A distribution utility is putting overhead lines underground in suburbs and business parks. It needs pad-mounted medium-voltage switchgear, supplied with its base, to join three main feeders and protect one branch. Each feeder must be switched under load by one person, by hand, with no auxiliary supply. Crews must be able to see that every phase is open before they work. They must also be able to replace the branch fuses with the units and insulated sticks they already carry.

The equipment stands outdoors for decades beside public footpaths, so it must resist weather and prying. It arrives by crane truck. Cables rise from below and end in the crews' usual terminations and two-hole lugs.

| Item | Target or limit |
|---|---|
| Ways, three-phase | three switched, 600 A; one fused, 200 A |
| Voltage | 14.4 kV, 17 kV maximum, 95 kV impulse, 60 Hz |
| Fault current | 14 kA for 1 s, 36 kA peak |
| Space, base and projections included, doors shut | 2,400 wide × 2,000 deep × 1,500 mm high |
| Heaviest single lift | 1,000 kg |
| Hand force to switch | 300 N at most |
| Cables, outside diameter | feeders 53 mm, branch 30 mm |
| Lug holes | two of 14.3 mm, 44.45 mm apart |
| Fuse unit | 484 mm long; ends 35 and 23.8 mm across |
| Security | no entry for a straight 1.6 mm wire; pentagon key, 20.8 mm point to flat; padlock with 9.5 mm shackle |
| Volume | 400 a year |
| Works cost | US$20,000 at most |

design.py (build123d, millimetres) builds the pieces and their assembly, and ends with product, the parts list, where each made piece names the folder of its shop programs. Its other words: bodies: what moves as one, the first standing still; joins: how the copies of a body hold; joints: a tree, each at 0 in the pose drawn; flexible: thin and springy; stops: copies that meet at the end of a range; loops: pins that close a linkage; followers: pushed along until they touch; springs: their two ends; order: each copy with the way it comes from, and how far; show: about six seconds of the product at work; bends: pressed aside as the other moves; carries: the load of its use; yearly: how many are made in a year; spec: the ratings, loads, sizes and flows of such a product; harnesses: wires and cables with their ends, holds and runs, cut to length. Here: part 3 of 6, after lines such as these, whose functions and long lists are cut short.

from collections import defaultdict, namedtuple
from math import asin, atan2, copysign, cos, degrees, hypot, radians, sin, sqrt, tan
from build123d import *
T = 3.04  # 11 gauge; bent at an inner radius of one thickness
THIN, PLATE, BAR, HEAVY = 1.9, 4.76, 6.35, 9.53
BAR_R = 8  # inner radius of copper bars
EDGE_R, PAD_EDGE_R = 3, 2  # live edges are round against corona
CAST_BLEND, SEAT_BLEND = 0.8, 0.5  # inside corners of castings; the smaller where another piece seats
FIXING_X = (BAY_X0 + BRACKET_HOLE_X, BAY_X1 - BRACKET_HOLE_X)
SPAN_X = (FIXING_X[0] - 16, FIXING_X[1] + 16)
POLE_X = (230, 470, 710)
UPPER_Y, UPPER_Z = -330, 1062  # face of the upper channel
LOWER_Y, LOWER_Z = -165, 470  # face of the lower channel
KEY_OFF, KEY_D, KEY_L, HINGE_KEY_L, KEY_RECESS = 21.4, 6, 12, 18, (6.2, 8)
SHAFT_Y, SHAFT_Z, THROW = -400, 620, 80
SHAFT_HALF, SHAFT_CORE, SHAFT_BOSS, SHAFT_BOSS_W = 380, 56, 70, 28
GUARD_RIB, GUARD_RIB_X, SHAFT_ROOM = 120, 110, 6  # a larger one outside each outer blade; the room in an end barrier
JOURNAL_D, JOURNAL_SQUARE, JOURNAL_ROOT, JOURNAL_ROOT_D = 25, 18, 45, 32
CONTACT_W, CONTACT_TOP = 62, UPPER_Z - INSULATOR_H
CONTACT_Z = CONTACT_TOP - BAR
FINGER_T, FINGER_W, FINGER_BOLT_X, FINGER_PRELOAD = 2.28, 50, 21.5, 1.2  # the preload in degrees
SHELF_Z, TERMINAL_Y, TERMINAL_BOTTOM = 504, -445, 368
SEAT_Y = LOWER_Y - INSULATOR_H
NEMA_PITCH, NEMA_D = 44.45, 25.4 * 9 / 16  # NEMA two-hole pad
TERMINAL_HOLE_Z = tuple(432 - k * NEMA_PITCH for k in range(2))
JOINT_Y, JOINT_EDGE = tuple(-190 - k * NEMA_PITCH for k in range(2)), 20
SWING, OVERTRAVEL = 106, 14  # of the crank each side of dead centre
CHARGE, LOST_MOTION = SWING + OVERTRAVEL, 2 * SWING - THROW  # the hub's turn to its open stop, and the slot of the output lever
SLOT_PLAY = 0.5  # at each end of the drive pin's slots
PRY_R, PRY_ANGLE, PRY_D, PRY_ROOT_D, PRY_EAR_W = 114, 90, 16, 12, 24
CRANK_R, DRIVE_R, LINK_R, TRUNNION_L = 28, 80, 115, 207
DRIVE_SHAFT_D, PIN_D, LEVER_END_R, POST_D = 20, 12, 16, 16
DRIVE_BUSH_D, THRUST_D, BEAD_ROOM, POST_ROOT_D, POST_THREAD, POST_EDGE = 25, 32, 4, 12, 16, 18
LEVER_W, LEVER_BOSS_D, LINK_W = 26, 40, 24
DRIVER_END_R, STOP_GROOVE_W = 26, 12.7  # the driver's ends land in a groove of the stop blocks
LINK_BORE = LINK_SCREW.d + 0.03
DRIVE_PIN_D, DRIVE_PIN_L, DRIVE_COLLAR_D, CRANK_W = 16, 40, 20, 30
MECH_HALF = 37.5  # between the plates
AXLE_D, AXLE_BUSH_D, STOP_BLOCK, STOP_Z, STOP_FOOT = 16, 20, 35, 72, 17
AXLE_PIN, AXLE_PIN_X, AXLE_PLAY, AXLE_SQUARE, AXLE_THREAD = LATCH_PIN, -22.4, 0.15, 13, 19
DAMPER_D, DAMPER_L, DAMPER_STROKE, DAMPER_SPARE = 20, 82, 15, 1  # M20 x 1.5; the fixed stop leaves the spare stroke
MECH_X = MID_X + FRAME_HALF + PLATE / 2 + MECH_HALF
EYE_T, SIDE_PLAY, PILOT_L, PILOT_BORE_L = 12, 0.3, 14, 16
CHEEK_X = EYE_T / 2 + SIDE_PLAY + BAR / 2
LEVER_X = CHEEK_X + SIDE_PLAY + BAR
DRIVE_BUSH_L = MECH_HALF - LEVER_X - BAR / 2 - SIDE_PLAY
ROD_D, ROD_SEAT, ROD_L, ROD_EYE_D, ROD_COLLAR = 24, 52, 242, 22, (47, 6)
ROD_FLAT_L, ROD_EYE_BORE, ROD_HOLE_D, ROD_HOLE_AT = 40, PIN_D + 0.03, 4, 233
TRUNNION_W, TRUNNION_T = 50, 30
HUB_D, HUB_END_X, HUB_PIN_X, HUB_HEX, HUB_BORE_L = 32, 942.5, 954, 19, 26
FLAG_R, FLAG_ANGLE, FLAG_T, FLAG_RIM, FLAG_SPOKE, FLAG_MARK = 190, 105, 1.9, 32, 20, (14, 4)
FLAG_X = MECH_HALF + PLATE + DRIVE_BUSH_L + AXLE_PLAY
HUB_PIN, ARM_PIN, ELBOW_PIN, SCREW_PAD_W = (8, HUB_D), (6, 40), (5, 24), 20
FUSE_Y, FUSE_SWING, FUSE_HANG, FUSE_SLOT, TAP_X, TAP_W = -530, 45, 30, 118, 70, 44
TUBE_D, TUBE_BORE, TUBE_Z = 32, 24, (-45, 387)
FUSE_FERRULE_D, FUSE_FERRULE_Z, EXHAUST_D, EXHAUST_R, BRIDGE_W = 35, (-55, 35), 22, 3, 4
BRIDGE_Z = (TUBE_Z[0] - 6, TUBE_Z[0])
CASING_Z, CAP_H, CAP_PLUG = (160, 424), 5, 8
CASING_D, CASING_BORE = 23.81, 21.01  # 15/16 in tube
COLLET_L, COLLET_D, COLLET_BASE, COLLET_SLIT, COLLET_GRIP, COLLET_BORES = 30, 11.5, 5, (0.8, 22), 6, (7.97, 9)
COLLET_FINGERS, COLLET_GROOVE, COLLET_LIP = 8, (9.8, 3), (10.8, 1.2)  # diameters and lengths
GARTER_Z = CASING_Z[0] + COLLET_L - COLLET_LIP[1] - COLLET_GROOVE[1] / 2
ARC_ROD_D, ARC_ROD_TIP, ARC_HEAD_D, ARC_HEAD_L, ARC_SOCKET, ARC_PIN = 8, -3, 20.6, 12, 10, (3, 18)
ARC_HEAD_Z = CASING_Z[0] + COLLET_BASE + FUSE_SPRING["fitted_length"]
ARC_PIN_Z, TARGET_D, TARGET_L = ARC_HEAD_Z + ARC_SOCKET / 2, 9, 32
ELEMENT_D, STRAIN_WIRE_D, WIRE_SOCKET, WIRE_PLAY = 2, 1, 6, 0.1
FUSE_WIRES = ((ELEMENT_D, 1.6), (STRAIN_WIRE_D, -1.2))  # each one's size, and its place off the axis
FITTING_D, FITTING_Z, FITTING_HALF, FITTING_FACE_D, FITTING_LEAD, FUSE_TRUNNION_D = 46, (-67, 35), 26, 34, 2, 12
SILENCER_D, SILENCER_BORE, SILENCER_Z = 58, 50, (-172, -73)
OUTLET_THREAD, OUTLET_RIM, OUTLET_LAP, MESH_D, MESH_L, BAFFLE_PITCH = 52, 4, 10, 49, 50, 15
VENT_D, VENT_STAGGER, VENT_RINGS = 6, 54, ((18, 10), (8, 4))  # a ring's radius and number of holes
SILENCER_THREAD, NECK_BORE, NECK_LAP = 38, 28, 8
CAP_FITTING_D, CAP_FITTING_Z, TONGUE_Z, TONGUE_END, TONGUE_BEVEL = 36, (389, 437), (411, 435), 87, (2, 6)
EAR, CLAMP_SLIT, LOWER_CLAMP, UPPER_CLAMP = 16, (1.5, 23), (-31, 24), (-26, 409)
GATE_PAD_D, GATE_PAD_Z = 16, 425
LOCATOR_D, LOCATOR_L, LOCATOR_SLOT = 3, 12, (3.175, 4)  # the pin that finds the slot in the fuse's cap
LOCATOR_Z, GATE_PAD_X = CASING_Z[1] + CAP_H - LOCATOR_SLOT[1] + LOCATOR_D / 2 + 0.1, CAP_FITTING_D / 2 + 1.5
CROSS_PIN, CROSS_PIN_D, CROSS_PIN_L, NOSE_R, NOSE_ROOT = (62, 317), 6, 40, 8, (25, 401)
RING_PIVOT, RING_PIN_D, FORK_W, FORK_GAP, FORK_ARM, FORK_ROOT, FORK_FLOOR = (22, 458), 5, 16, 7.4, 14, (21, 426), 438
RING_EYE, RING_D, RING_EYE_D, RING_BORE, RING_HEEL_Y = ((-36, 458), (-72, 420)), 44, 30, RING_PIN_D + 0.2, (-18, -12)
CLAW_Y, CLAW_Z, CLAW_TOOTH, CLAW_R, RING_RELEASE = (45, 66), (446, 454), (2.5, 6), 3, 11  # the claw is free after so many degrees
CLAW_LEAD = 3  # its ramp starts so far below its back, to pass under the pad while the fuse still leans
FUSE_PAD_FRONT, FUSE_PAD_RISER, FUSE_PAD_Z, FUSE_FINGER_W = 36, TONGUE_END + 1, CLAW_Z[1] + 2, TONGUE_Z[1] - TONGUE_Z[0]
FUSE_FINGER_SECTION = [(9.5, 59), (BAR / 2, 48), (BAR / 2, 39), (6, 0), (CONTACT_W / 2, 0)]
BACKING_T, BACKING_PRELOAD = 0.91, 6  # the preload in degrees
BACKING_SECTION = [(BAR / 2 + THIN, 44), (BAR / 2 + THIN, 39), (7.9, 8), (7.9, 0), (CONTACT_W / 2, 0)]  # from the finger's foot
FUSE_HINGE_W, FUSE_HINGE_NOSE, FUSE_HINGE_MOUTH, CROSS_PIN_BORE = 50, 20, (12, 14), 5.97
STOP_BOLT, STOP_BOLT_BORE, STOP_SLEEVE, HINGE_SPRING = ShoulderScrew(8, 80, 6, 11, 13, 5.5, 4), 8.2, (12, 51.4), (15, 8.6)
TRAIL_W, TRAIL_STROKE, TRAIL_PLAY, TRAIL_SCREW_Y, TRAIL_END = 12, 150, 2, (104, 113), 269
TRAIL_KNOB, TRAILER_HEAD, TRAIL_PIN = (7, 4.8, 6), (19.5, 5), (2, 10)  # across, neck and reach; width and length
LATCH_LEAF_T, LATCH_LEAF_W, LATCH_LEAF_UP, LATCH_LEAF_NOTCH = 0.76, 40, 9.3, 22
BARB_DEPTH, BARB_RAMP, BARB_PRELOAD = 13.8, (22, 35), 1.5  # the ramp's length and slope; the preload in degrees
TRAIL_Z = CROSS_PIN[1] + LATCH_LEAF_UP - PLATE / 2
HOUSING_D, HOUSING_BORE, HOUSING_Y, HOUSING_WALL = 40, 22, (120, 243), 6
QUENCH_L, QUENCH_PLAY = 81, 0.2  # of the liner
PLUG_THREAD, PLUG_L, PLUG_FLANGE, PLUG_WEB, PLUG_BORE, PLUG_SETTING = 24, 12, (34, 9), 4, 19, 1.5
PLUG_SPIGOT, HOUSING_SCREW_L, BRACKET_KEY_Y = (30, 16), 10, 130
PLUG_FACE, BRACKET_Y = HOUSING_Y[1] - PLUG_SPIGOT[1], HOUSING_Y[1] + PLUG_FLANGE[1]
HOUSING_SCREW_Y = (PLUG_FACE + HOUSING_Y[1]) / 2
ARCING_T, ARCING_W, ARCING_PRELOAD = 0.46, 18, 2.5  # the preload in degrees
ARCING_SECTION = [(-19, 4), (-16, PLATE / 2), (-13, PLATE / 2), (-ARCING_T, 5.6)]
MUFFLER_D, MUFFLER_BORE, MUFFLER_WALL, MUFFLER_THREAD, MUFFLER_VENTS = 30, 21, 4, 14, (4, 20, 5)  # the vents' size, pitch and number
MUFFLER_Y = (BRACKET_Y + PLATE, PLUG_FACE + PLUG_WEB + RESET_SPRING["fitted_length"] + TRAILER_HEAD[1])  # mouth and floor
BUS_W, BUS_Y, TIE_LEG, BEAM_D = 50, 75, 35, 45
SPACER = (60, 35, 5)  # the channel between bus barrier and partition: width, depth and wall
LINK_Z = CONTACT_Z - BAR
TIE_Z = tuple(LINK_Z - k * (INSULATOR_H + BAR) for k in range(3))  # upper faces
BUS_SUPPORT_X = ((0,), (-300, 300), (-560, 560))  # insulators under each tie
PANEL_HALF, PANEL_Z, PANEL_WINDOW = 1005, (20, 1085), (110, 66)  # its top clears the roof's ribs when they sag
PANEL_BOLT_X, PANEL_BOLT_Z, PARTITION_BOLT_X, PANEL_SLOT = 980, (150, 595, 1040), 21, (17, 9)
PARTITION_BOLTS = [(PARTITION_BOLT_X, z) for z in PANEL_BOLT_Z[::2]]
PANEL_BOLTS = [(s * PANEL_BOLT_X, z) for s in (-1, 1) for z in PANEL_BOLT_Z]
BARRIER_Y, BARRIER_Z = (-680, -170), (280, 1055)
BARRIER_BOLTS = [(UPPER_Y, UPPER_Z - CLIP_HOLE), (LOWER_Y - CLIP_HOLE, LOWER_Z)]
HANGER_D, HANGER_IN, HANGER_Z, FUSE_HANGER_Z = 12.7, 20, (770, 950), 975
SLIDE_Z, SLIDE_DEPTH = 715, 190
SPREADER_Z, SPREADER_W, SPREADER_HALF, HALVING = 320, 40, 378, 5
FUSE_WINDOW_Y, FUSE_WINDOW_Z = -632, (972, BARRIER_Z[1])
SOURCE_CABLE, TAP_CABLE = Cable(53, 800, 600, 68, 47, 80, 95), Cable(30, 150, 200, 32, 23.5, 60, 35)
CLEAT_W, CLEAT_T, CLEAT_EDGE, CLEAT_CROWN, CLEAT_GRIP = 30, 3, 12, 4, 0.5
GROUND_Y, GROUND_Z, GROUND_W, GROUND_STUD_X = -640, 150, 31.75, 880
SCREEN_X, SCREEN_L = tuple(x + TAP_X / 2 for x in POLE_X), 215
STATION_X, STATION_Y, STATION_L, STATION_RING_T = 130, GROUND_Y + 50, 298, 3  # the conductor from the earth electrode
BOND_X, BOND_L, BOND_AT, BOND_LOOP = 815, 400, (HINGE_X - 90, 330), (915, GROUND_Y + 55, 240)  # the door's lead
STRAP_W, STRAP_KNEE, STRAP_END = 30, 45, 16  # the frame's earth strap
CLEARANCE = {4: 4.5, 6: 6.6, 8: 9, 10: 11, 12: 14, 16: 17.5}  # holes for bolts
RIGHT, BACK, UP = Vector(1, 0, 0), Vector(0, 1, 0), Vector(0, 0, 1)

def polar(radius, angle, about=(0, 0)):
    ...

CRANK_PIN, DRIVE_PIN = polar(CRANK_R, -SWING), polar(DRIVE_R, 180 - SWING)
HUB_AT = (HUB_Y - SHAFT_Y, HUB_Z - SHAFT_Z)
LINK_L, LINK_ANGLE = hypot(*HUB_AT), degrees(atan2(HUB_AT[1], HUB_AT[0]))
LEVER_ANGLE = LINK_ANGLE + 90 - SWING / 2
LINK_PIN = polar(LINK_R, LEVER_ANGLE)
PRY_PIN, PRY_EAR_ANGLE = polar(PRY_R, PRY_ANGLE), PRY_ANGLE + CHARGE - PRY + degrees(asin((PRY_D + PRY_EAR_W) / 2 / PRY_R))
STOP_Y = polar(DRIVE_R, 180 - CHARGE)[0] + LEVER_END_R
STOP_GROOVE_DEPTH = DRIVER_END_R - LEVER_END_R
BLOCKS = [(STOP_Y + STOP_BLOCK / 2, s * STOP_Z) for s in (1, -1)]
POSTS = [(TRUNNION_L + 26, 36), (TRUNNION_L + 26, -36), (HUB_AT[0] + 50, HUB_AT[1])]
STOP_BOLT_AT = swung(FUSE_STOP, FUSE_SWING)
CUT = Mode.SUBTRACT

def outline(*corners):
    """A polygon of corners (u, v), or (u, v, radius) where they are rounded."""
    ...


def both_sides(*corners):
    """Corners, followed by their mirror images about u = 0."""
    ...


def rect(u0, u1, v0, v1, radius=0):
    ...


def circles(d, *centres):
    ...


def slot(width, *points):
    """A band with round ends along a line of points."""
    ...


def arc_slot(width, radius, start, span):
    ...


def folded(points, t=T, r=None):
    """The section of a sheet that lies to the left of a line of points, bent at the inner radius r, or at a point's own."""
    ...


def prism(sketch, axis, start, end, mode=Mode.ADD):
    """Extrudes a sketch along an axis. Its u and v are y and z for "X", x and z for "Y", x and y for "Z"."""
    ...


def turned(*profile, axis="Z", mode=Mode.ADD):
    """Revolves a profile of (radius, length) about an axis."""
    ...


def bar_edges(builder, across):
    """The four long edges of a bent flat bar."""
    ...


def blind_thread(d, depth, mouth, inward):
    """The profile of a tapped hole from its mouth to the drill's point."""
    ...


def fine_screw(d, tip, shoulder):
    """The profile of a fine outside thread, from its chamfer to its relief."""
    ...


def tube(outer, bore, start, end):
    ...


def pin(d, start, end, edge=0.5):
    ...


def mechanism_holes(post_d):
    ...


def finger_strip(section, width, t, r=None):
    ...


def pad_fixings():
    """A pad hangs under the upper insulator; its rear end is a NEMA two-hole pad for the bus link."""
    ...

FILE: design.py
# ---------------------------------------------------------------- Stored-energy mechanism: x = 0 is its middle plane or the plate's


def make_outer_plate():
    rear, top, low = POSTS[0][0] + POST_EDGE, HUB_AT[1] + 30, -STOP_Z - 24
    with BuildPart() as plate:
        prism(outline((-28, -30, 15), (22, low, 15), (rear, -70, 15), (rear, 70, 15), (POSTS[2][0] + 10, top, 15), (HUB_AT[0] - 28, top, 15), (-28, 30, 15)), "X", -PLATE / 2, PLATE / 2)
        prism(circles(DRIVE_BUSH_D), "X", -PLATE, PLATE, CUT)
        prism(circles(CLEARANCE[8], *BLOCKS), "X", -PLATE, PLATE, CUT)
        prism(mechanism_holes(CLEARANCE[8]), "X", -PLATE, PLATE, CUT)
    return plate.part


def make_stop_post():
    r, spigot, root = POST_D / 2, POST_ROOT_D / 2, -MECH_HALF
    foot = [(0, root - PLATE), (spigot - 0.5, root - PLATE), (spigot, root - PLATE + 0.5), (spigot, root)]
    with BuildPart() as post:
        turned(*foot, (r, root), (r, MECH_HALF - 0.5), (r - 0.5, MECH_HALF), *blind_thread(8, POST_THREAD, MECH_HALF, -1))
    return post.part


def make_stop_block():
    """Its face stops the output lever, and the floor of its groove the driver.
    In the last 11 degrees, with the jaws already made, its absorber takes the 60 J left of the spring's 92."""
    with BuildPart() as block:
        Box(2 * MECH_HALF, STOP_BLOCK, STOP_BLOCK)
        prism(rect(LEVER_X - STOP_GROOVE_W / 2, LEVER_X + STOP_GROOVE_W / 2, -STOP_BLOCK, STOP_GROOVE_DEPTH - STOP_BLOCK / 2), "Z", -STOP_BLOCK, STOP_BLOCK, CUT)
        prism(circles(DAMPER_D, (-LEVER_X, 0)), "Y", -STOP_BLOCK, STOP_BLOCK, CUT)  # M20 x 1.5
        turned((0, MECH_HALF), *blind_thread(8, POST_THREAD, MECH_HALF, -1), axis="X", mode=CUT)
    return block.part


def make_axle_bush():
    """Pressing it in closes its bore by 0.03, which leaves 0.1 of play on the axle."""
    bore, seat, half = (AXLE_D + 0.03) / 2, AXLE_BUSH_D / 2 + 0.02, BAR / 2
    with BuildPart() as bush:
        turned((bore, 0.3 - half), (bore + 0.3, -half), (seat - 0.3, -half), (seat, 0.8 - half), (seat, half), (bore, half))
    return bush.part


def make_drive_bush():
    """Its mouth is relieved for the weld of the hub lever."""
    bore, seat, collar, length = DRIVE_SHAFT_D / 2, DRIVE_BUSH_D / 2 + 0.02, THRUST_D / 2, DRIVE_BUSH_L
    relief = [(bore + BEAD_ROOM, length), (bore + BEAD_ROOM, length - 2), (bore, length - 2 - BEAD_ROOM)]
    with BuildPart() as bush:
        turned((bore, 0.4 - PLATE), (bore + 0.4, -PLATE), (seat - 0.4, -PLATE), (seat, 1 - PLATE), (seat, 0), (collar, 0), (collar, length - 0.5), (collar - 0.5, length), *relief)
    return bush.part


def make_drive_shaft():
    with BuildPart() as shaft:
        add(pin(DRIVE_SHAFT_D - 0.08, -MECH_HALF - PLATE, HUB_PIN_X - MECH_X + 12, 1))
        prism(circles(HUB_PIN[0], (0, HUB_PIN_X - MECH_X)), "X", -HUB_D, HUB_D, CUT)
    return shaft.part


def slotted_sector(pin_d, lost_motion, end_r, beyond=0):
    """A lever whose slot lets the drive pin run free through this angle. Its rim goes on beyond each end."""
    start = 180 - SWING
    first, span = start - beyond, lost_motion + 2 * beyond
    with BuildSketch() as sector:
        Circle(LEVER_BOSS_D / 2)
        add(outline((0, 0), *[polar(DRIVE_R, first + span * k / 4) for k in range(5)]))
        add(arc_slot(2 * end_r, DRIVE_R, first, span))
        add(arc_slot(pin_d + 0.4, DRIVE_R, start - SLOT_PLAY, lost_motion + 2 * SLOT_PLAY), mode=CUT)
    return sector.sketch


def make_driver():
    """Pushes the crank over dead centre. Its slot then lets the crank run the whole way home, wherever the hand holds the hub.
    The wide rim round the slot carries link and pry pin when the hand bears on a stop or on stuck blades."""
    with BuildPart() as driver:
        prism(slotted_sector(PIN_D, SWING, DRIVER_END_R), "X", -BAR / 2, BAR / 2)
        for radius, angle in ((LINK_R, LEVER_ANGLE), (PRY_R, PRY_ANGLE)):
            prism(Rot(0, 0, angle) * rect(DRIVE_R + 9, radius, -LEVER_W / 2, LEVER_W / 2), "X", -BAR / 2, BAR / 2)
            prism(circles(LEVER_W, polar(radius, angle)), "X", -BAR / 2, BAR / 2)
        prism(circles(AXLE_BUSH_D), "X", -BAR, BAR, CUT)
        prism(circles(PRY_ROOT_D + 0.2, PRY_PIN), "X", -BAR, BAR, CUT)
        prism(circles(8, LINK_PIN), "X", -BAR, BAR, CUT)  # M8
    return driver.part


def make_pry_pin():
    """Reaches from the driver to the ear of the output lever. If the blades stick, the hand breaks them loose with it."""
    r, spigot, tip, seat = PRY_D / 2, PRY_ROOT_D / 2, -LEVER_X - BAR / 2, LEVER_X - BAR / 2
    with BuildPart() as part:
        turned((0, tip), (r, tip), (r, seat), (spigot, seat), (spigot, LEVER_X + 1), (spigot - 1, LEVER_X + 2), (0, LEVER_X + 2))
    return part.part


def make_output_lever():
    """Stands still while the spring is charged. A foot at each end lands on the stop block, beside the absorber."""
    half, (y, z) = JOURNAL_SQUARE / 2 + 0.05, polar(DRIVE_R, 180 - CHARGE)
    with BuildPart() as lever:
        prism(slotted_sector(DRIVE_PIN_D, LOST_MOTION, LEVER_END_R, OVERTRAVEL), "X", -BAR / 2, BAR / 2)
        for s, turn in ((1, 0), (-1, -THROW)):
            prism(Rot(0, 0, turn) * outline((y, s * z), (STOP_Y, s * z), (STOP_Y, s * (STOP_Z + STOP_FOOT), 1), (y - 6, s * (STOP_Z + STOP_FOOT))), "X", -BAR / 2, BAR / 2)
        prism(Rot(0, 0, PRY_EAR_ANGLE) * rect(DRIVE_R + 9, PRY_R + PRY_D / 2, -PRY_EAR_W / 2, PRY_EAR_W / 2, 3), "X", -BAR / 2, BAR / 2)
        prism(rect(-half, half, -half, half), "X", -BAR, BAR, CUT)
    return lever.part


def axle_blank():
    r, pilot, neck, collar = AXLE_D / 2 - 0.05, PIN_D / 2 - 0.04, DRIVE_SHAFT_D / 2 - 0.06, THRUST_D / 2
    near, far, thrust, end = BAR / 2 - LEVER_X + 0.1, LEVER_X + BAR / 2 + SIDE_PLAY, MECH_HALF - AXLE_PLAY, FLAG_X + FLAG_T - 0.2
    nose = [(0, near - PILOT_L), (pilot - 1, near - PILOT_L), (pilot, near - PILOT_L + 1), (pilot, near), (r - 0.4, near), (r, near + 0.4)]
    with BuildPart() as blank:
        turned(*nose, (r, far), (collar, far), (collar, thrust), (neck, thrust), (neck, end), *blind_thread(8, AXLE_THREAD, end, -1))
    return blank.part


def make_axle():
    """Pinned in the journal, it carries crank and driver, sets the shaft's end play, and turns the flag by its square."""
    with BuildPart() as axle:
        add(axle_blank())
        with BuildSketch(Plane.XY.offset(FLAG_X)):
            Circle(DRIVE_SHAFT_D)
            Rectangle(AXLE_SQUARE, AXLE_SQUARE, mode=CUT)
        extrude(amount=FLAG_T, mode=CUT)
        prism(circles(AXLE_PIN[0], (0, AXLE_PIN_X)), "X", -PIN_D, PIN_D, CUT)
    return axle.part


def make_position_flag():
    """Turns with the blades behind the pocket's sight glass, which shows its bar when they are closed and its round hole when they are open."""
    (length, width), first, half = FLAG_MARK, FLAG_ANGLE - THROW, AXLE_SQUARE / 2 + 0.05
    closed, opened = polar(FLAG_R, FLAG_ANGLE), polar(FLAG_R, first)
    with BuildPart() as flag:
        with BuildSketch(Plane.YZ):
            Circle(LEVER_BOSS_D / 2)
            add([slot(FLAG_SPOKE, closed, (0, 0), opened), arc_slot(FLAG_RIM, FLAG_R, first, THROW)])
            add(slot(width, *[polar((length - width) / 2, angle, closed) for angle in (90, 270)]), mode=CUT)
            add([circles(length, opened), rect(-half, half, -half, half)], mode=CUT)
        extrude(amount=FLAG_T / 2, both=True)
    return flag.part


def make_crank_cheek():
    with BuildPart() as cheek:
        prism(slot(CRANK_W, CRANK_PIN, DRIVE_PIN), "X", -BAR / 2, BAR / 2)
        prism(circles(LEVER_BOSS_D), "X", -BAR / 2, BAR / 2)
        prism(circles(AXLE_BUSH_D), "X", -BAR, BAR, CUT)
        prism(circles(PIN_D - 0.03, CRANK_PIN), "X", -BAR, BAR, CUT)
        prism(circles(DRIVE_PIN_D - 0.03, DRIVE_PIN), "X", -BAR, BAR, CUT)
    return cheek.part


def make_drive_pin():
    """Its thick end strikes the output lever with up to 25 kN, and its thin end runs in the driver. The collar is shut in between the cheeks."""
    r, thin, collar, half, step, tip = DRIVE_PIN_D / 2, PIN_D / 2, DRIVE_COLLAR_D / 2, CHEEK_X - BAR / 2, CHEEK_X + BAR / 2, LEVER_X + BAR / 2 - 0.5
    end = tip - DRIVE_PIN_L
    thick = [(0, end), (r - 0.5, end), (r, end + 0.5), (r, -half), (collar, -half), (collar, half), (r, half), (r, step - 0.5), (r - 0.5, step)]
    with BuildPart() as part:
        turned(*thick, (thin, step), (thin, tip - 0.5), (thin - 0.5, tip), (0, tip))
    return part.part


def spring_rod_blank():
    r, eye, collar, neck = ROD_D / 2 - 0.05, ROD_EYE_D / 2, ROD_COLLAR[0] / 2, ROD_SEAT - ROD_COLLAR[1]
    with BuildPart() as blank:
        with BuildSketch(Plane.XZ):
            with BuildLine():
                Polyline((eye, 0), (eye, neck), (collar - 1, neck), (collar, neck + 1), (collar, ROD_SEAT), (r, ROD_SEAT), (r, ROD_L - 2), (r - 2, ROD_L), (0, ROD_L), (0, -eye))
                CenterArc((0, 0), eye, -90, 90)
            make_face()
        revolve(axis=Axis.Z)
    return blank.part


def make_spring_rod():
    """A taper-nosed pin through its tail keeps the spring squeezed while the toggle is fitted or changed."""
    with BuildPart() as rod:
        add(spring_rod_blank())
        for s in (-1, 1):
            prism(rect(s * EYE_T / 2, s * ROD_EYE_D, -ROD_EYE_D, ROD_EYE_D), "Z", -ROD_EYE_D, ROD_FLAT_L, CUT)
        prism(circles(ROD_EYE_BORE), "X", -EYE_T, EYE_T, CUT)
        prism(circles(ROD_HOLE_D, (0, ROD_HOLE_AT)), "Y", -ROD_D, ROD_D, CUT)
    return rod.part


def make_trunnion():
    with BuildPart() as trunnion:
        Box(2 * (MECH_HALF - SIDE_PLAY), TRUNNION_W, TRUNNION_T)
        prism(circles(POST_D - 0.2), "X", -MECH_HALF - PLATE, MECH_HALF + PLATE)
        chamfer(trunnion.edges().filter_by(lambda e: abs(e.center().X) > MECH_HALF + PLATE - 0.1), 0.6)
        Hole(ROD_D / 2)
    return trunnion.part


def make_link():
    with BuildPart() as link:
        prism(slot(LINK_W, (0, 0), (LINK_L, 0)), "X", -HEAVY / 2, HEAVY / 2)
        prism(circles(LINK_BORE, (0, 0), (LINK_L, 0)), "X", -HEAVY, HEAVY, CUT)
    return link.part


def make_hub_lever():
    with BuildPart() as lever:
        prism(slot(LEVER_W, (0, 0), LINK_PIN), "X", -BAR / 2, BAR / 2)
        prism(circles(LEVER_BOSS_D), "X", -BAR / 2, BAR / 2)
        prism(circles(DRIVE_SHAFT_D), "X", -BAR, BAR, CUT)
        prism(circles(8, LINK_PIN), "X", -BAR, BAR, CUT)  # M8
    return lever.part


# ---------------------------------------------------------------- Fuse and its mounting: the origin lies between the trunnions

SEAT, TAP_Y = SEAT_Y - FUSE_Y, TERMINAL_Y - FUSE_Y  # faces of the lower insulator and of the cable's pad


def fuse_pad_path(inset=0):
    """The corners of its lower face, or of a line so far inside the bar."""
    riser, top = FUSE_Y + FUSE_PAD_RISER + inset, LOWER_Z + FUSE_PAD_Z - CONTACT_Z + inset
    return [(FUSE_Y + FUSE_PAD_FRONT, top), (riser, top), (riser, inset), (JOINT_Y[0] + JOINT_EDGE, inset)]


def make_fuse_pad():
    """Its riser carries the jaw and stops the closing fuse; the claw of the pull ring latches in its slot."""
    (riser, top), jaw = fuse_pad_path()[1], LOWER_Z + sum(TONGUE_Z) / 2 - CONTACT_Z
    with BuildPart() as pad:
        prism(folded(fuse_pad_path(), BAR, BAR_R), "X", -CONTACT_W / 2, CONTACT_W / 2)
        fillet(bar_edges(pad, Axis.X), PAD_EDGE_R)
        pad_fixings()
        prism(circles(CLEARANCE[8], (-FINGER_BOLT_X, jaw), (FINGER_BOLT_X, jaw)), "Y", riser, riser + BAR, CUT)
        prism(circles(KEY_D, (0, FUSE_Y + BRACKET_KEY_Y)), "Z", 0, BAR, CUT)
        prism(rect(-BAR, BAR, FUSE_Y + CLAW_Y[0] - 0.2, FUSE_Y + CLAW_Y[1] - 4, 3), "Z", top, top + BAR, CUT)
    return pad.part


def make_fuse_finger():
    """Its flared tip guides the tongue in, and takes the strike of a closing while the interrupter's leaf is still 10 away."""
    return finger_strip(FUSE_FINGER_SECTION, FUSE_FINGER_W, THIN)


def make_backing_spring():
    """Bent further than it sits, it presses its finger on the fuse's tongue with about 70 N."""
    return finger_strip(BACKING_SECTION, FUSE_FINGER_W, BACKING_T, 4 * BACKING_T)


def make_fuse_terminal():
    """Leads past the silencer to a NEMA two-hole pad."""
    web, half, low = FITTING_HALF + PLATE + 1.5, TAP_W / 2, TERMINAL_BOTTOM - LOWER_Z
    with BuildPart() as terminal:
        prism(folded([(-KEY_OFF - 10, SEAT - BAR), (web, SEAT - BAR), (web, TAP_Y), (TAP_X + half, TAP_Y)], BAR, BAR_R), "Z", -FUSE_HINGE_W / 2, FUSE_HINGE_W / 2)
        prism(outline((TAP_X - half, 0), (TAP_X - half, low, 6), (TAP_X + half, low, 6), (TAP_X + half, 0)), "Y", TAP_Y, TAP_Y + BAR)
        prism(circles(CLEARANCE[10], (0, 0), (TAP_X, 0)), "Y", 0, SEAT, CUT)
        prism(circles(KEY_D, (-KEY_OFF, 0), (KEY_OFF, 0)), "Y", 0, SEAT, CUT)
        prism(circles(NEMA_D, *[(TAP_X, z - LOWER_Z) for z in TERMINAL_HOLE_Z]), "Y", TAP_Y, TAP_Y + BAR, CUT)
    return terminal.part


def make_fuse_hinge():
    """The spring on the stop bolt presses each cheek on the lower fitting with 90 N. The slots are open and flared for the trunnions."""
    x, back, nose, half, (sill, flare) = FITTING_HALF + PLATE, SEAT - BAR, -FUSE_HINGE_NOSE, FUSE_HINGE_W / 2, FUSE_HINGE_MOUTH
    with BuildPart() as hinge:
        prism(folded([(x, nose), (x, back), (-x, back), (-x, nose)], PLATE), "Z", -half, half)
        prism(slot(FUSE_TRUNNION_D + 0.2, (0, 0), polar(40, FUSE_SLOT)), "X", -x, x, CUT)
        prism(outline((nose, sill), (-2, sill), (flare, half), (nose, half)), "X", -x, x, CUT)
        prism(circles(STOP_BOLT_BORE, STOP_BOLT_AT), "X", -x, x, CUT)
        prism(circles(CLEARANCE[10]), "Y", back - PLATE, back, CUT)
        prism(circles(KEY_D, (-KEY_OFF, 0), (KEY_OFF, 0)), "Y", 0, back, CUT)
    return hinge.part


def make_stop_sleeve():
    """Keeps the hinge's cheeks apart while the fuse is out."""
    return tube(STOP_SLEEVE[0], STOP_BOLT_BORE, 0, STOP_SLEEVE[1])

def clamp_ear(y, z):
    """The lug round a clamp bolt."""
    prism(rect(0, y + copysign(EAR / 2, y), z - EAR / 2, z + EAR / 2, 1), "X", -EAR / 2, EAR / 2)


def lower_fitting_casting(stock=0):
    r, rim, face = FITTING_FACE_D / 2, FITTING_HALF - FITTING_LEAD, FITTING_HALF + stock
    with BuildPart() as casting:
        prism(circles(FITTING_D), "Z", FITTING_Z[0] - stock, FITTING_Z[1])
        fillet(casting.edges().sort_by(Axis.Z)[-1], 1.5)
        turned((0, -face), (r - face + rim, -face), (r, -rim), (r, rim), (r - face + rim, face), (0, face), axis="X")  # contact faces, bevelled to spread the hinge
        fillet(casting.edges(Select.NEW), CAST_BLEND)
        clamp_ear(*LOWER_CLAMP)
        fillet(casting.edges(Select.NEW), CAST_BLEND)
        prism(circles(FUSE_TRUNNION_D + 2 * stock), "X", -FITTING_HALF - PLATE, FITTING_HALF + PLATE)
        if stock:
            fillet(casting.edges(Select.NEW), CAST_BLEND)
        prism(circles(FUSE_FERRULE_D - 2 * stock), "Z", FITTING_Z[0] - stock, FITTING_Z[1], CUT)
    return casting.part


def make_lower_fitting():
    width, depth = CLAMP_SLIT
    with BuildPart() as fitting:
        add(lower_fitting_casting())
        prism(circles(SILENCER_THREAD), "Z", FITTING_Z[0], FUSE_FERRULE_Z[0] + 4, CUT)  # M38 x 1.5
        prism(circles(CLEARANCE[6], LOWER_CLAMP), "X", -EAR, EAR, CUT)
        prism(rect(-width / 2, width / 2, FITTING_Z[1] - depth, FITTING_Z[1]), "Y", -FITTING_D, FITTING_D, CUT)
    return fitting.part


def make_silencer_neck():
    """Screws into the lower fitting, and seats the fuse's ferrule."""
    r, spigot, bore = SILENCER_D / 2, SILENCER_BORE / 2 - 0.05, NECK_BORE / 2
    seat, shoulder, rim = FUSE_FERRULE_Z[0], FITTING_Z[0], SILENCER_Z[1]
    screw = fine_screw(SILENCER_THREAD, seat, shoulder)  # M38 x 1.5
    with BuildPart() as neck:
        turned((bore, seat), *screw, (r, shoulder, 3), (r, rim), (spigot, rim), (spigot, rim - NECK_LAP + 0.5), (spigot - 0.5, rim - NECK_LAP), (bore + NECK_LAP, rim - NECK_LAP), (bore, rim))
    return neck.part


def make_silencer():
    with BuildPart() as silencer:
        add(tube(SILENCER_D, SILENCER_BORE, *SILENCER_Z))
        prism(circles(OUTLET_THREAD), "Z", SILENCER_Z[0], SILENCER_Z[0] + OUTLET_LAP + 4, CUT)  # M52 x 1.5
    return silencer.part


def exhaust_vents():
    with BuildSketch() as vents:
        for radius, count in VENT_RINGS:
            with PolarLocations(radius, count):
                Circle(VENT_D / 2)
    return vents.sketch


def make_baffle():
    """Two of these spread the exhaust over the mesh pad, which cools it and condenses its steam."""
    with BuildPart() as baffle:
        prism(circles(SILENCER_BORE - 0.1), "Z", 0, T)
        prism(exhaust_vents(), "Z", 0, T, CUT)
    return baffle.part


def silencer_cap_blank():
    r = SILENCER_D / 2
    with BuildPart() as blank:
        turned((0, OUTLET_LAP), *fine_screw(OUTLET_THREAD, OUTLET_LAP, 0), (r, 0), (r, -OUTLET_RIM, 2.5), (0, -OUTLET_RIM))  # M52 x 1.5
    return blank.part


def make_silencer_cap():
    """Its edge is rounded against corona. A pin spanner in the vents unscrews it to renew the mesh."""
    with BuildPart() as cap:
        add(silencer_cap_blank())
        prism(exhaust_vents(), "Z", -OUTLET_RIM, OUTLET_LAP, CUT)
    return cap.part


def upper_fitting_casting(stock=0):
    """Socket and contact tongue, with an arm down to the cross pin and a fork for the pull ring."""
    (thin, lead), root = TONGUE_BEVEL, (NOSE_ROOT[0], sum(TONGUE_Z) / 2)
    with BuildPart() as casting:
        prism(circles(CAP_FITTING_D), "Z", *CAP_FITTING_Z)
        fillet(casting.edges().filter_by(GeomType.CIRCLE), 1)
        prism(slot(FORK_ARM, FORK_ROOT, RING_PIVOT), "X", -FORK_W / 2, FORK_W / 2)
        fillet(casting.edges(Select.NEW), CAST_BLEND)
        with BuildSketch(Plane.YZ):
            add([rect(0, TONGUE_END, *TONGUE_Z, 2), rect(0, NOSE_ROOT[0], CAP_FITTING_Z[0] + 3, TONGUE_Z[1])])
            add(slot(2 * NOSE_R, root, NOSE_ROOT, CROSS_PIN))
        extrude(amount=BAR / 2, both=True)
        fillet(casting.edges(Select.NEW), SEAT_BLEND)
        for s in (-1, 1):  # bevels lead the tongue into the jaw
            prism(outline((s * BAR / 2, TONGUE_END - lead), (s * BAR / 2, TONGUE_END), (s * (BAR / 2 - thin), TONGUE_END)), "Z", *TONGUE_Z, CUT)
        prism(rect(-FORK_GAP / 2, FORK_GAP / 2, FORK_FLOOR, RING_PIVOT[1] + FORK_ARM, SEAT_BLEND), "Y", 0, TONGUE_END, CUT)
        clamp_ear(*UPPER_CLAMP)
        fillet(casting.edges(Select.NEW), CAST_BLEND)
        prism(circles(GATE_PAD_D, (0, GATE_PAD_Z)), "X", 0, GATE_PAD_X)
        fillet(casting.edges(Select.NEW), CAST_BLEND)
        prism(circles(CASING_D - 2 * stock), "Z", *CAP_FITTING_Z, CUT)
    return casting.part


def make_upper_fitting():
    with BuildPart() as fitting:
        add(upper_fitting_casting())
        prism(circles(CLEARANCE[6], UPPER_CLAMP), "X", -EAR, EAR, CUT)
        prism(rect(-CLAMP_SLIT[0] / 2, CLAMP_SLIT[0] / 2, *CAP_FITTING_Z), "Y", -FITTING_D, 0, CUT)
        prism(circles(CROSS_PIN_BORE, CROSS_PIN), "X", -BAR, BAR, CUT)
        prism(circles(RING_PIN_D, RING_PIVOT), "X", -FORK_W, FORK_W, CUT)
        prism(circles(LOCATOR_D, (0, LOCATOR_Z)), "X", 0, CAP_FITTING_D, CUT)
    return fitting.part


def make_pull_ring():
    """The eye's weight keeps the claw latched. A pull takes the hookstick to the eye's low end, and lowers the claw;
    a push takes it to the high end, level with the pivot, and leaves the claw free to ride under the pad."""
    (face, nose), (low, high), (land, rise) = CLAW_Y, CLAW_Z, CLAW_TOOTH
    claw = [(nose, low, CLAW_R), (nose, high - CLAW_LEAD, 2), (face + land, high + rise, 2), (face, high + rise, 0.5), (face, high, 0.5)]
    with BuildPart() as ring:
        with BuildSketch(Plane.YZ):
            add(outline((RING_PIVOT[0], low), *claw, (RING_PIVOT[0], high)))
            add([slot(16, RING_EYE[0], RING_PIVOT), slot(RING_D, *RING_EYE), rect(*RING_HEEL_Y, CAP_FITTING_Z[1], RING_PIVOT[1], 1)])
            add([slot(RING_EYE_D, *RING_EYE), circles(RING_BORE, RING_PIVOT)], mode=CUT)
        extrude(amount=BAR / 2, both=True)
    return ring.part


def make_fuse_tube():
    return tube(TUBE_D, TUBE_BORE, *TUBE_Z)


def fuse_ferrule_blank():
    r, bore, (low, high) = FUSE_FERRULE_D / 2 - 0.05, TUBE_D / 2, FUSE_FERRULE_Z
    with BuildPart() as blank:
        turned((0, BRIDGE_Z[0]), (EXHAUST_D / 2, BRIDGE_Z[0]), (EXHAUST_D / 2, low), (r - 1, low), (r, low + 1), (r, high), (bore + 0.4, high), (bore, high - 1), (bore, TUBE_Z[0]), (0, TUBE_Z[0]))
    return blank.part


def make_fuse_ferrule():
    """The bridge between its two exhaust windows anchors element and strain wire under the arcing rod."""
    with BuildPart() as ferrule:
        add(fuse_ferrule_blank())
        with BuildSketch(Plane.XY.offset(BRIDGE_Z[0])) as windows:
            Circle(EXHAUST_D / 2)
            Rectangle(BRIDGE_W, 2 * EXHAUST_D, mode=CUT)
            fillet(windows.vertices().filter_by(lambda v: abs(v.X) < BRIDGE_W), EXHAUST_R)
        extrude(amount=BRIDGE_Z[1] - BRIDGE_Z[0], mode=CUT)
        for d, y in FUSE_WIRES:
            prism(circles(d + WIRE_PLAY, (0, y)), "Z", *BRIDGE_Z, CUT)
    return ferrule.part


def make_spring_casing():
    return tube(CASING_D, CASING_BORE, *CASING_Z)


def make_contact_collet():
    """Eight fingers slide on the arcing rod over its whole stroke, each pressed on it with 20 N by the garter spring in the groove.
    The base seats the fuse spring."""
    r, fingers, low, top, (width, depth) = CASING_BORE / 2, COLLET_D / 2, CASING_Z[0], CASING_Z[0] + COLLET_L, COLLET_SLIT
    (floor, half), (land, relief), lip = (size / 2 for size in COLLET_GROOVE), (d / 2 for d in COLLET_BORES), COLLET_LIP[0] / 2
    groove = [(fingers, GARTER_Z - half), (floor, GARTER_Z - half), (floor, GARTER_Z + half), (lip, GARTER_Z + half)]
    bore = [(land, top), (land, top - COLLET_GRIP), (relief, top - COLLET_GRIP), (relief, low)]
    with BuildPart() as collet:
        turned((r, low), (r, low + COLLET_BASE), (fingers, low + COLLET_BASE), *groove, (lip, top), *bore)
        for k in range(COLLET_FINGERS // 2):
            prism(Rot(0, 0, k * 360 / COLLET_FINGERS) * rect(-r, r, -width / 2, width / 2), "Z", top - depth, top, CUT)
    return collet.part


def make_arcing_rod():
    """When the element melts, the spring drives it up 124, with 160 N falling to 54, and opens a gap of 166 in the liner.
    Both wires are brazed into its end, so that their stubs follow it through the close bore."""
    floor = ARC_ROD_TIP + WIRE_SOCKET
    with BuildPart() as rod:
        add(pin(ARC_ROD_D, ARC_ROD_TIP, ARC_HEAD_Z + ARC_SOCKET))
        prism(circles(ARC_PIN[0], (0, ARC_PIN_Z)), "X", -ARC_ROD_D, ARC_ROD_D, CUT)
        for d, y in FUSE_WIRES:
            r = (d + WIRE_PLAY) / 2
            with BuildSketch(Plane.XZ.offset(-y)):
                add(outline((0, ARC_ROD_TIP), (r, ARC_ROD_TIP), (r, floor), (0, floor + 0.6 * r)))
            revolve(axis=Axis((0, y, 0), UP), mode=CUT)
    return rod.part


def make_rod_head():
    """Seats the fuse spring. When the fuse has blown, its red tip stands through cap and upper fitting as the target."""
    r, tip, top = ARC_HEAD_D / 2, TARGET_D / 2, ARC_HEAD_Z + ARC_HEAD_L
    with BuildPart() as head:
        turned((0, ARC_HEAD_Z), (r, ARC_HEAD_Z), (r, top - 1), (r - 1, top), (tip, top), (tip, top + TARGET_L - 4), (tip - 2, top + TARGET_L), (0, top + TARGET_L))
        prism(circles(ARC_ROD_D + 0.1), "Z", ARC_HEAD_Z, ARC_HEAD_Z + ARC_SOCKET, CUT)
        prism(circles(ARC_PIN[0], (0, ARC_PIN_Z)), "X", -r, r, CUT)
    return head.part


def fuse_cap_blank():
    r, rim, bore, top, face = CASING_BORE / 2, CASING_D / 2, TARGET_D / 2 + 0.25, CASING_Z[1], CASING_Z[1] - CAP_PLUG
    with BuildPart() as blank:
        turned((bore, face), (r - 0.5, face), (r, face + 1), (r, top), (rim, top), (rim, top + CAP_H - 1), (rim - 1, top + CAP_H), (bore, top + CAP_H))
    return blank.part


def make_fuse_cap():
    """Stops the rod's head and passes its target. Its slot takes the pin of the upper fitting."""
    (width, depth), top = LOCATOR_SLOT, CASING_Z[1] + CAP_H
    with BuildPart() as cap:
        add(fuse_cap_blank())
        prism(rect(-width / 2, width / 2, top - depth, top), "X", -CASING_D, CASING_D, CUT)
    return cap.part


def fuse_wire(d):
    """Straight from the ferrule's bridge into the end of the arcing rod. With 42 free, the element melts from about 465 A."""
    with BuildPart() as wire:
        prism(circles(d), "Z", BRIDGE_Z[0], ARC_ROD_TIP + WIRE_SOCKET)
    return wire.part


def make_fuse_element():
    return fuse_wire(ELEMENT_D)


def make_strain_wire():
    return fuse_wire(STRAIN_WIRE_D)


# ---------------------------------------------------------------- Fuse interrupter: z = 0 is the axis of its rod
# The opening fuse draws the rod after it. The jaw parts at 32 mm and the arcing contact at 58; the arc is then quenched
# between trailer and liner. From 124 mm on, with a break of 63, the leaf slips off the cross pin, and the spring resets the rod.


def rod_way():
    return slot(PLATE + 2 * QUENCH_PLAY, (-TRAIL_W / 2, 0), (TRAIL_W / 2, 0))


def make_interrupter_housing():
    """It is pushed straight over the rod onto the contact's spigot, where two screws hold its slot in line with the contact's."""
    (front, rear), r = HOUSING_Y, HOUSING_D / 2
    with BuildPart() as housing:
        turned((0, front), (r - 2, front), (r, front + 2), (r, rear), (0, rear), axis="Y")
        prism(circles(HOUSING_BORE), "Y", front + HOUSING_WALL, rear, CUT)
        prism(circles(PLUG_SPIGOT[0]), "Y", PLUG_FACE - 1, rear, CUT)
        prism(rod_way(), "Y", front, front + HOUSING_WALL, CUT)
        prism(circles(CLEARANCE[4], (HOUSING_SCREW_Y, 0)), "X", -r, r, CUT)
    return housing.part


def make_interrupter_liner():
    """One of two shells round the rod, which give off gas in the arc. They are glued in over a gauge through the housing's slot."""
    front, r, draft = HOUSING_Y[0] + HOUSING_WALL, HOUSING_BORE / 2 - 0.05, 0.2
    rear = front + QUENCH_L
    with BuildPart() as liner:
        prism(outline((front, 0), (rear, 0), (rear - draft, r + 1), (front + draft, r + 1)), "X", -r - 1, r + 1)
        prism(circles(2 * r), "Y", front, rear, Mode.INTERSECT)
        prism(rect(-TRAIL_W / 2 - QUENCH_PLAY, TRAIL_W / 2 + QUENCH_PLAY, 0, PLATE / 2 + QUENCH_PLAY), "Y", front, rear, CUT)
    return liner.part


def interrupter_contact_blank():
    r, spigot, end, seat = PLUG_FLANGE[0] / 2, PLUG_SPIGOT[0] / 2 - 0.05, MUFFLER_Y[0] + PLUG_L, PLUG_FACE + PLUG_WEB
    front = [(spigot - 0.5, PLUG_FACE), (spigot, PLUG_FACE + 0.5), (spigot, HOUSING_Y[1]), (r, HOUSING_Y[1])]
    rear = [(r, BRACKET_Y), *reversed(fine_screw(PLUG_THREAD, end, BRACKET_Y))]  # M24 x 1.5
    with BuildPart() as blank:
        turned((0, PLUG_FACE), *front, *rear, (PLUG_BORE / 2, end), (PLUG_BORE / 2, seat), (0, seat), axis="Y")
    return blank.part


def make_interrupter_contact():
    """Carries housing and arcing contact, and seats the reset spring. The muffler draws its flange onto the bracket."""
    with BuildPart() as contact:
        add(interrupter_contact_blank())
        prism(rod_way(), "Y", PLUG_FACE, PLUG_FACE + PLUG_WEB, CUT)
        prism(circles(4, (HOUSING_SCREW_Y, 0)), "X", -HOUSING_D, HOUSING_D, CUT)  # M4
    return contact.part


def make_arcing_contact():
    """Its two legs are bent further than they sit, and press on the rod with about 8 N."""
    with BuildPart() as clip:
        prism(folded([*ARCING_SECTION, *[(y, -z) for y, z in reversed(ARCING_SECTION)]], ARCING_T, 1.3), "X", -ARCING_W / 2, ARCING_W / 2)
        prism(rect(-TRAIL_W / 2 - 0.5, TRAIL_W / 2 + 0.5, -PLATE / 2 - 0.3, PLATE / 2 + 0.3, 0.5), "Y", -ARCING_T, 0, CUT)
    return clip.part


def make_muffler():
    """The arc's gas cools on its wall and on the reset spring, and leaves sideways. Its floor stops the trailer."""
    (mouth, floor), (vent, pitch, count), r = MUFFLER_Y, MUFFLER_VENTS, MUFFLER_D / 2
    with BuildPart() as muffler:
        turned((MUFFLER_BORE / 2, mouth), (r, mouth), (r, floor + MUFFLER_WALL, 6), (0, floor + MUFFLER_WALL), (0, floor), (MUFFLER_BORE / 2, floor), axis="Y")
        prism(circles(PLUG_THREAD), "Y", mouth, mouth + MUFFLER_THREAD + 2.5, CUT)  # M24 x 1.5
        prism(circles(vent, *[(floor - pitch * (k + 0.5), 0) for k in range(count)]), "X", -r, r, CUT)
    return muffler.part


def trailer_knob(play=0):
    across, neck, reach = TRAIL_KNOB
    with BuildSketch() as knob:
        add(rect(-neck / 2 - play, neck / 2 + play, TRAIL_END - reach, TRAIL_END))
        add(circles(across + 2 * play, (0, TRAIL_END - reach)))
    return knob.sketch


def trail_pin_hole():
    prism(circles(TRAIL_PIN[0], (TRAIL_END - TRAIL_KNOB[2], 0)), "X", -TRAIL_W, TRAIL_W, CUT)


def interrupter_rod_blank():
    with BuildPart() as blank:
        with BuildSketch():
            add(rect(-TRAIL_W / 2, TRAIL_W / 2, CROSS_PIN[0] + NOSE_R + TRAIL_PLAY, TRAIL_END))
            add(trailer_knob(0.05), mode=CUT)
        extrude(amount=PLATE / 2, both=True)
    return blank.part


def make_interrupter_rod():
    with BuildPart() as rod:
        add(interrupter_rod_blank())
        prism(circles(4, *[(0, y) for y in TRAIL_SCREW_Y]), "Z", -PLATE, PLATE, CUT)  # M4
        trail_pin_hole()
    return rod.part


def trailer_blank():
    (width, length), end = TRAILER_HEAD, MUFFLER_Y[1]
    with BuildPart() as blank:
        with BuildSketch():
            add(rect(-TRAIL_W / 2, TRAIL_W / 2, TRAIL_END, end))
            add(rect(-width / 2, width / 2, end - length, end))
            add(trailer_knob())
        extrude(amount=PLATE / 2, both=True)
    return blank.part


def make_trailer():
    """Pinned in the rod's end, it follows that into the liner. Acetal gives off gas in the arc, and neither swells nor tracks when damp."""
    with BuildPart() as trailer:
        add(trailer_blank())
        trail_pin_hole()
    return trailer.part


def make_latch_leaf():
    """Presses on the cross pin. Its two barbs hold that until the swinging fuse carries it below them."""
    barb, (ramp, slope) = (CROSS_PIN[0] - CROSS_PIN_D / 2, -BARB_DEPTH), BARB_RAMP
    with BuildPart() as leaf:
        prism(folded([polar(ramp, 180 - slope, barb), barb, (barb[0], 0), (HOUSING_Y[0] - 2, 0)], LATCH_LEAF_T, 1.6), "X", -LATCH_LEAF_W / 2, LATCH_LEAF_W / 2)
        prism(rect(-LATCH_LEAF_NOTCH / 2, LATCH_LEAF_NOTCH / 2, 0, CROSS_PIN[0] + NOSE_R + 3, 2), "Z", -BARB_DEPTH, BARB_DEPTH, CUT)
        prism(circles(CLEARANCE[4], *[(0, y) for y in TRAIL_SCREW_Y]), "Z", 0, LATCH_LEAF_T, CUT)
    return leaf.part


def make_interrupter_bracket():
    """Bolt and key pin hold it in line with the fuse pad. In its slot the interrupter is set so that the latch leaf lies on the cross pin."""
    rear, top, bolt, half = MUFFLER_Y[0], CONTACT_Z - LOWER_Z - TRAIL_Z, UPPER_Y - FUSE_Y, HOUSING_D / 2
    with BuildPart() as bracket:
        prism(folded([(rear, 0), (rear, top), (BRACKET_KEY_Y, top)], PLATE), "X", -half, half)
        prism(circles(2 * half, (0, BRACKET_KEY_Y)), "Z", top - PLATE, top)
        prism(circles(2 * half), "Y", BRACKET_Y, rear)
        prism(circles(CLEARANCE[10], (0, bolt)), "Z", top - PLATE, top, CUT)
        prism(circles(KEY_RECESS[0], (0, BRACKET_KEY_Y)), "Z", top - PLATE, top, CUT)
        prism(slot(PLUG_THREAD + 0.3, (0, -PLUG_SETTING), (0, PLUG_SETTING)), "Y", BRACKET_Y, rear, CUT)
    return bracket.part


# ---------------------------------------------------------------- Bus and earth bar


def make_bus_link():
    half = JOINT_EDGE - JOINT_Y[1]
    with BuildPart() as link:
        prism(rect(-BUS_W / 2, BUS_W / 2, 0, BAR, EDGE_R), "Y", -half, half)
        prism(circles(NEMA_D, (0, 0), *[(0, s * y) for y in JOINT_Y for s in (-1, 1)]), "Z", 0, BAR, CUT)
    return link.part


def tie_path(phase, inset=0):
    """The corners of a hanging tie's outer face, or of a line so far inside the bar."""
    leg, toe, low = POLE_X[phase] + TIE_LEG - inset, POLE_X[phase] - BUS_W / 2, TIE_Z[phase] - BAR - LINK_Z + inset
    return both_sides((-toe, -inset), (-leg, -inset), (-leg, low))


def bus_tie(phase):
    """Joins a phase's two links. The three ties hang one inside the other."""
    x, low = POLE_X[phase], TIE_Z[phase] - BAR - LINK_Z
    supports = sum(BUS_SUPPORT_X[max(phase - 1, 0) : phase + 1], ())
    with BuildPart() as tie:
        if phase:
            prism(folded(tie_path(phase), BAR, BAR_R), "Y", -BUS_W / 2, BUS_W / 2)
            fillet(bar_edges(tie, Axis.Y), EDGE_R)
        else:
            prism(rect(-BUS_W / 2, BUS_W / 2, -BAR, 0, EDGE_R), "X", -x - BUS_W / 2, x + BUS_W / 2)
        prism(circles(NEMA_D, (-x, 0), (x, 0)), "Z", -BAR, 0, CUT)
        prism(circles(CLEARANCE[10], *[(at, 0) for at in supports]), "Z", low, low + BAR, CUT)
    return tie.part


def make_inner_tie():
    return bus_tie(0)


def make_middle_tie():
    return bus_tie(1)


def make_outer_tie():
    return bus_tie(2)


def make_ground_bar():
    with BuildPart() as bar:
        prism(rect(*SPAN_X, -GROUND_W / 2, GROUND_W / 2), "Y", -HEAVY, 0)
        prism(circles(CLEARANCE[12], *[(x, 0) for x in FIXING_X]), "Y", -HEAVY, 0, CUT)  # wide for M10
        prism(circles(CLEARANCE[10], (GROUND_STUD_X, 0)), "Y", -HEAVY, 0, CUT)
        prism(circles(10, *[(x, 0) for x in (STATION_X, *SCREEN_X)]), "Y", -HEAVY, 0, CUT)  # M10
        prism(circles(8, (BOND_X, 0)), "Y", -HEAVY, 0, CUT)  # M8
    return bar.part


def make_earth_strap():
    """Bonds a bay's frame, and with it mechanism and handle, to the earth bar for 14 kA over 1 s. Its seat on the frame is bare."""
    face = GROUND_Y - HEAVY
    with BuildPart() as strap:
        prism(folded([(face, GROUND_Z - STRAP_END), (face, GROUND_Z + STRAP_KNEE), (LOWER_Y, LOWER_Z - STRAP_KNEE), (LOWER_Y, LOWER_Z + STRAP_END)], PLATE, BAR_R), "X", -STRAP_W / 2, STRAP_W / 2)
        prism(circles(CLEARANCE[12], (0, GROUND_Z), (0, LOWER_Z)), "Y", face - PLATE, LOWER_Y, CUT)  # wide for M10
    return strap.part


def cleat(cable):
    """A saddle that squeezes the cable's jacket onto the rack at y = 0."""
    r, bolt = cable.d / 2, cable.cleat_bolts / 2
    with BuildPart() as saddle:
        prism(folded(both_sides((bolt + CLEAT_EDGE, 0), (r, 0), (r, CLEAT_GRIP - cable.d, r - CLEAT_CROWN / 2)), CLEAT_T), "Z", -CLEAT_W / 2, CLEAT_W / 2)
        prism(circles(CLEARANCE[6], (-bolt, 0), (bolt, 0)), "Y", -CLEAT_T, 0, CUT)
    return saddle.part


def make_tap_cleat():
    return cleat(TAP_CABLE)


def make_cleat():
    return cleat(SOURCE_CABLE)


# ---------------------------------------------------------------- Barriers


def make_bus_barrier():
    with BuildPart() as barrier:
        with BuildSketch(Plane.XZ):
            add(rect(-PANEL_HALF, PANEL_HALF, *PANEL_Z, 6))
            with Locations(*[(s * x, LINK_Z + BAR / 2) for x in POLE_X for s in (-1, 1)]):
                RectangleRounded(*PANEL_WINDOW, 12, mode=CUT)
            with Locations(*PANEL_BOLTS):
                SlotOverall(*PANEL_SLOT, mode=CUT)
        extrude(amount=-PLATE)
    return barrier.part


def make_partition_spacer():
    """Sawn channel. It parts the bays where the steel ends, so that the bus barrier stands free, 45 from the ties and 60 from earth."""
    half, depth, wall = SPACER[0] / 2, *SPACER[1:]
    with BuildPart() as spacer:
        prism(rect(-half, half, 0, depth), "Z", *PANEL_Z)
        prism(rect(wall - half, half - wall, wall, depth), "Z", *PANEL_Z, CUT)
        prism(circles(PANEL_SLOT[1], *PARTITION_BOLTS), "X", half - wall, half, CUT)
    return spacer.part


def upright_barrier(hangers):
    front = BARRIER_Y[0]
    with BuildPart() as barrier:
        with BuildSketch(Plane.YZ):
            add(rect(*BARRIER_Y, *BARRIER_Z, 10))
            add(slot(HALVING, *[(y, SPREADER_Z + PLATE / 2) for y in (front, front + SPREADER_W / 2)]), mode=CUT)
            add(circles(HANGER_D + 0.2, *[(front + HANGER_IN, z) for z in hangers]), mode=CUT)
            add(circles(CLEARANCE[8], *BARRIER_BOLTS), mode=CUT)
        extrude(amount=PLATE / 2, both=True)
    return barrier.part


def switch_side_barrier():
    """The long slot guides the front barrier into the open gap."""
    with BuildPart() as barrier:
        add(upright_barrier(HANGER_Z))
        prism(slot(8, (BARRIER_Y[0], SLIDE_Z), (BARRIER_Y[0] + SLIDE_DEPTH, SLIDE_Z)), "X", -PLATE, PLATE, CUT)
    return barrier.part


def make_end_barrier():
    """Closed round the shaft, it makes the way through air from blade to frame 160 long. The hanger rods slide into its notches."""
    with BuildPart() as barrier:
        add(switch_side_barrier())
        prism(circles(SHAFT_CORE + SHAFT_ROOM, (SHAFT_Y, SHAFT_Z)), "X", -PLATE, PLATE, CUT)
        for z in HANGER_Z:
            prism(slot(HANGER_D + 0.2, (BARRIER_Y[0], z), (BARRIER_Y[0] + HANGER_IN, z)), "X", -PLATE, PLATE, CUT)
    return barrier.part


def make_phase_barrier():
    with BuildPart() as barrier:
        add(switch_side_barrier())
        prism(slot(SHAFT_CORE + 12, (SHAFT_Y, SHAFT_Z), (BARRIER_Y[1], SHAFT_Z)), "X", -PLATE, PLATE, CUT)
    return barrier.part


def make_tap_barrier():
    with BuildPart() as barrier:
        add(upright_barrier([FUSE_HANGER_Z]))
        prism(slot(HALVING, (FUSE_WINDOW_Y, sum(FUSE_WINDOW_Z) / 2), (FUSE_WINDOW_Y, FUSE_WINDOW_Z[1])), "X", -PLATE, PLATE, CUT)
    return barrier.part
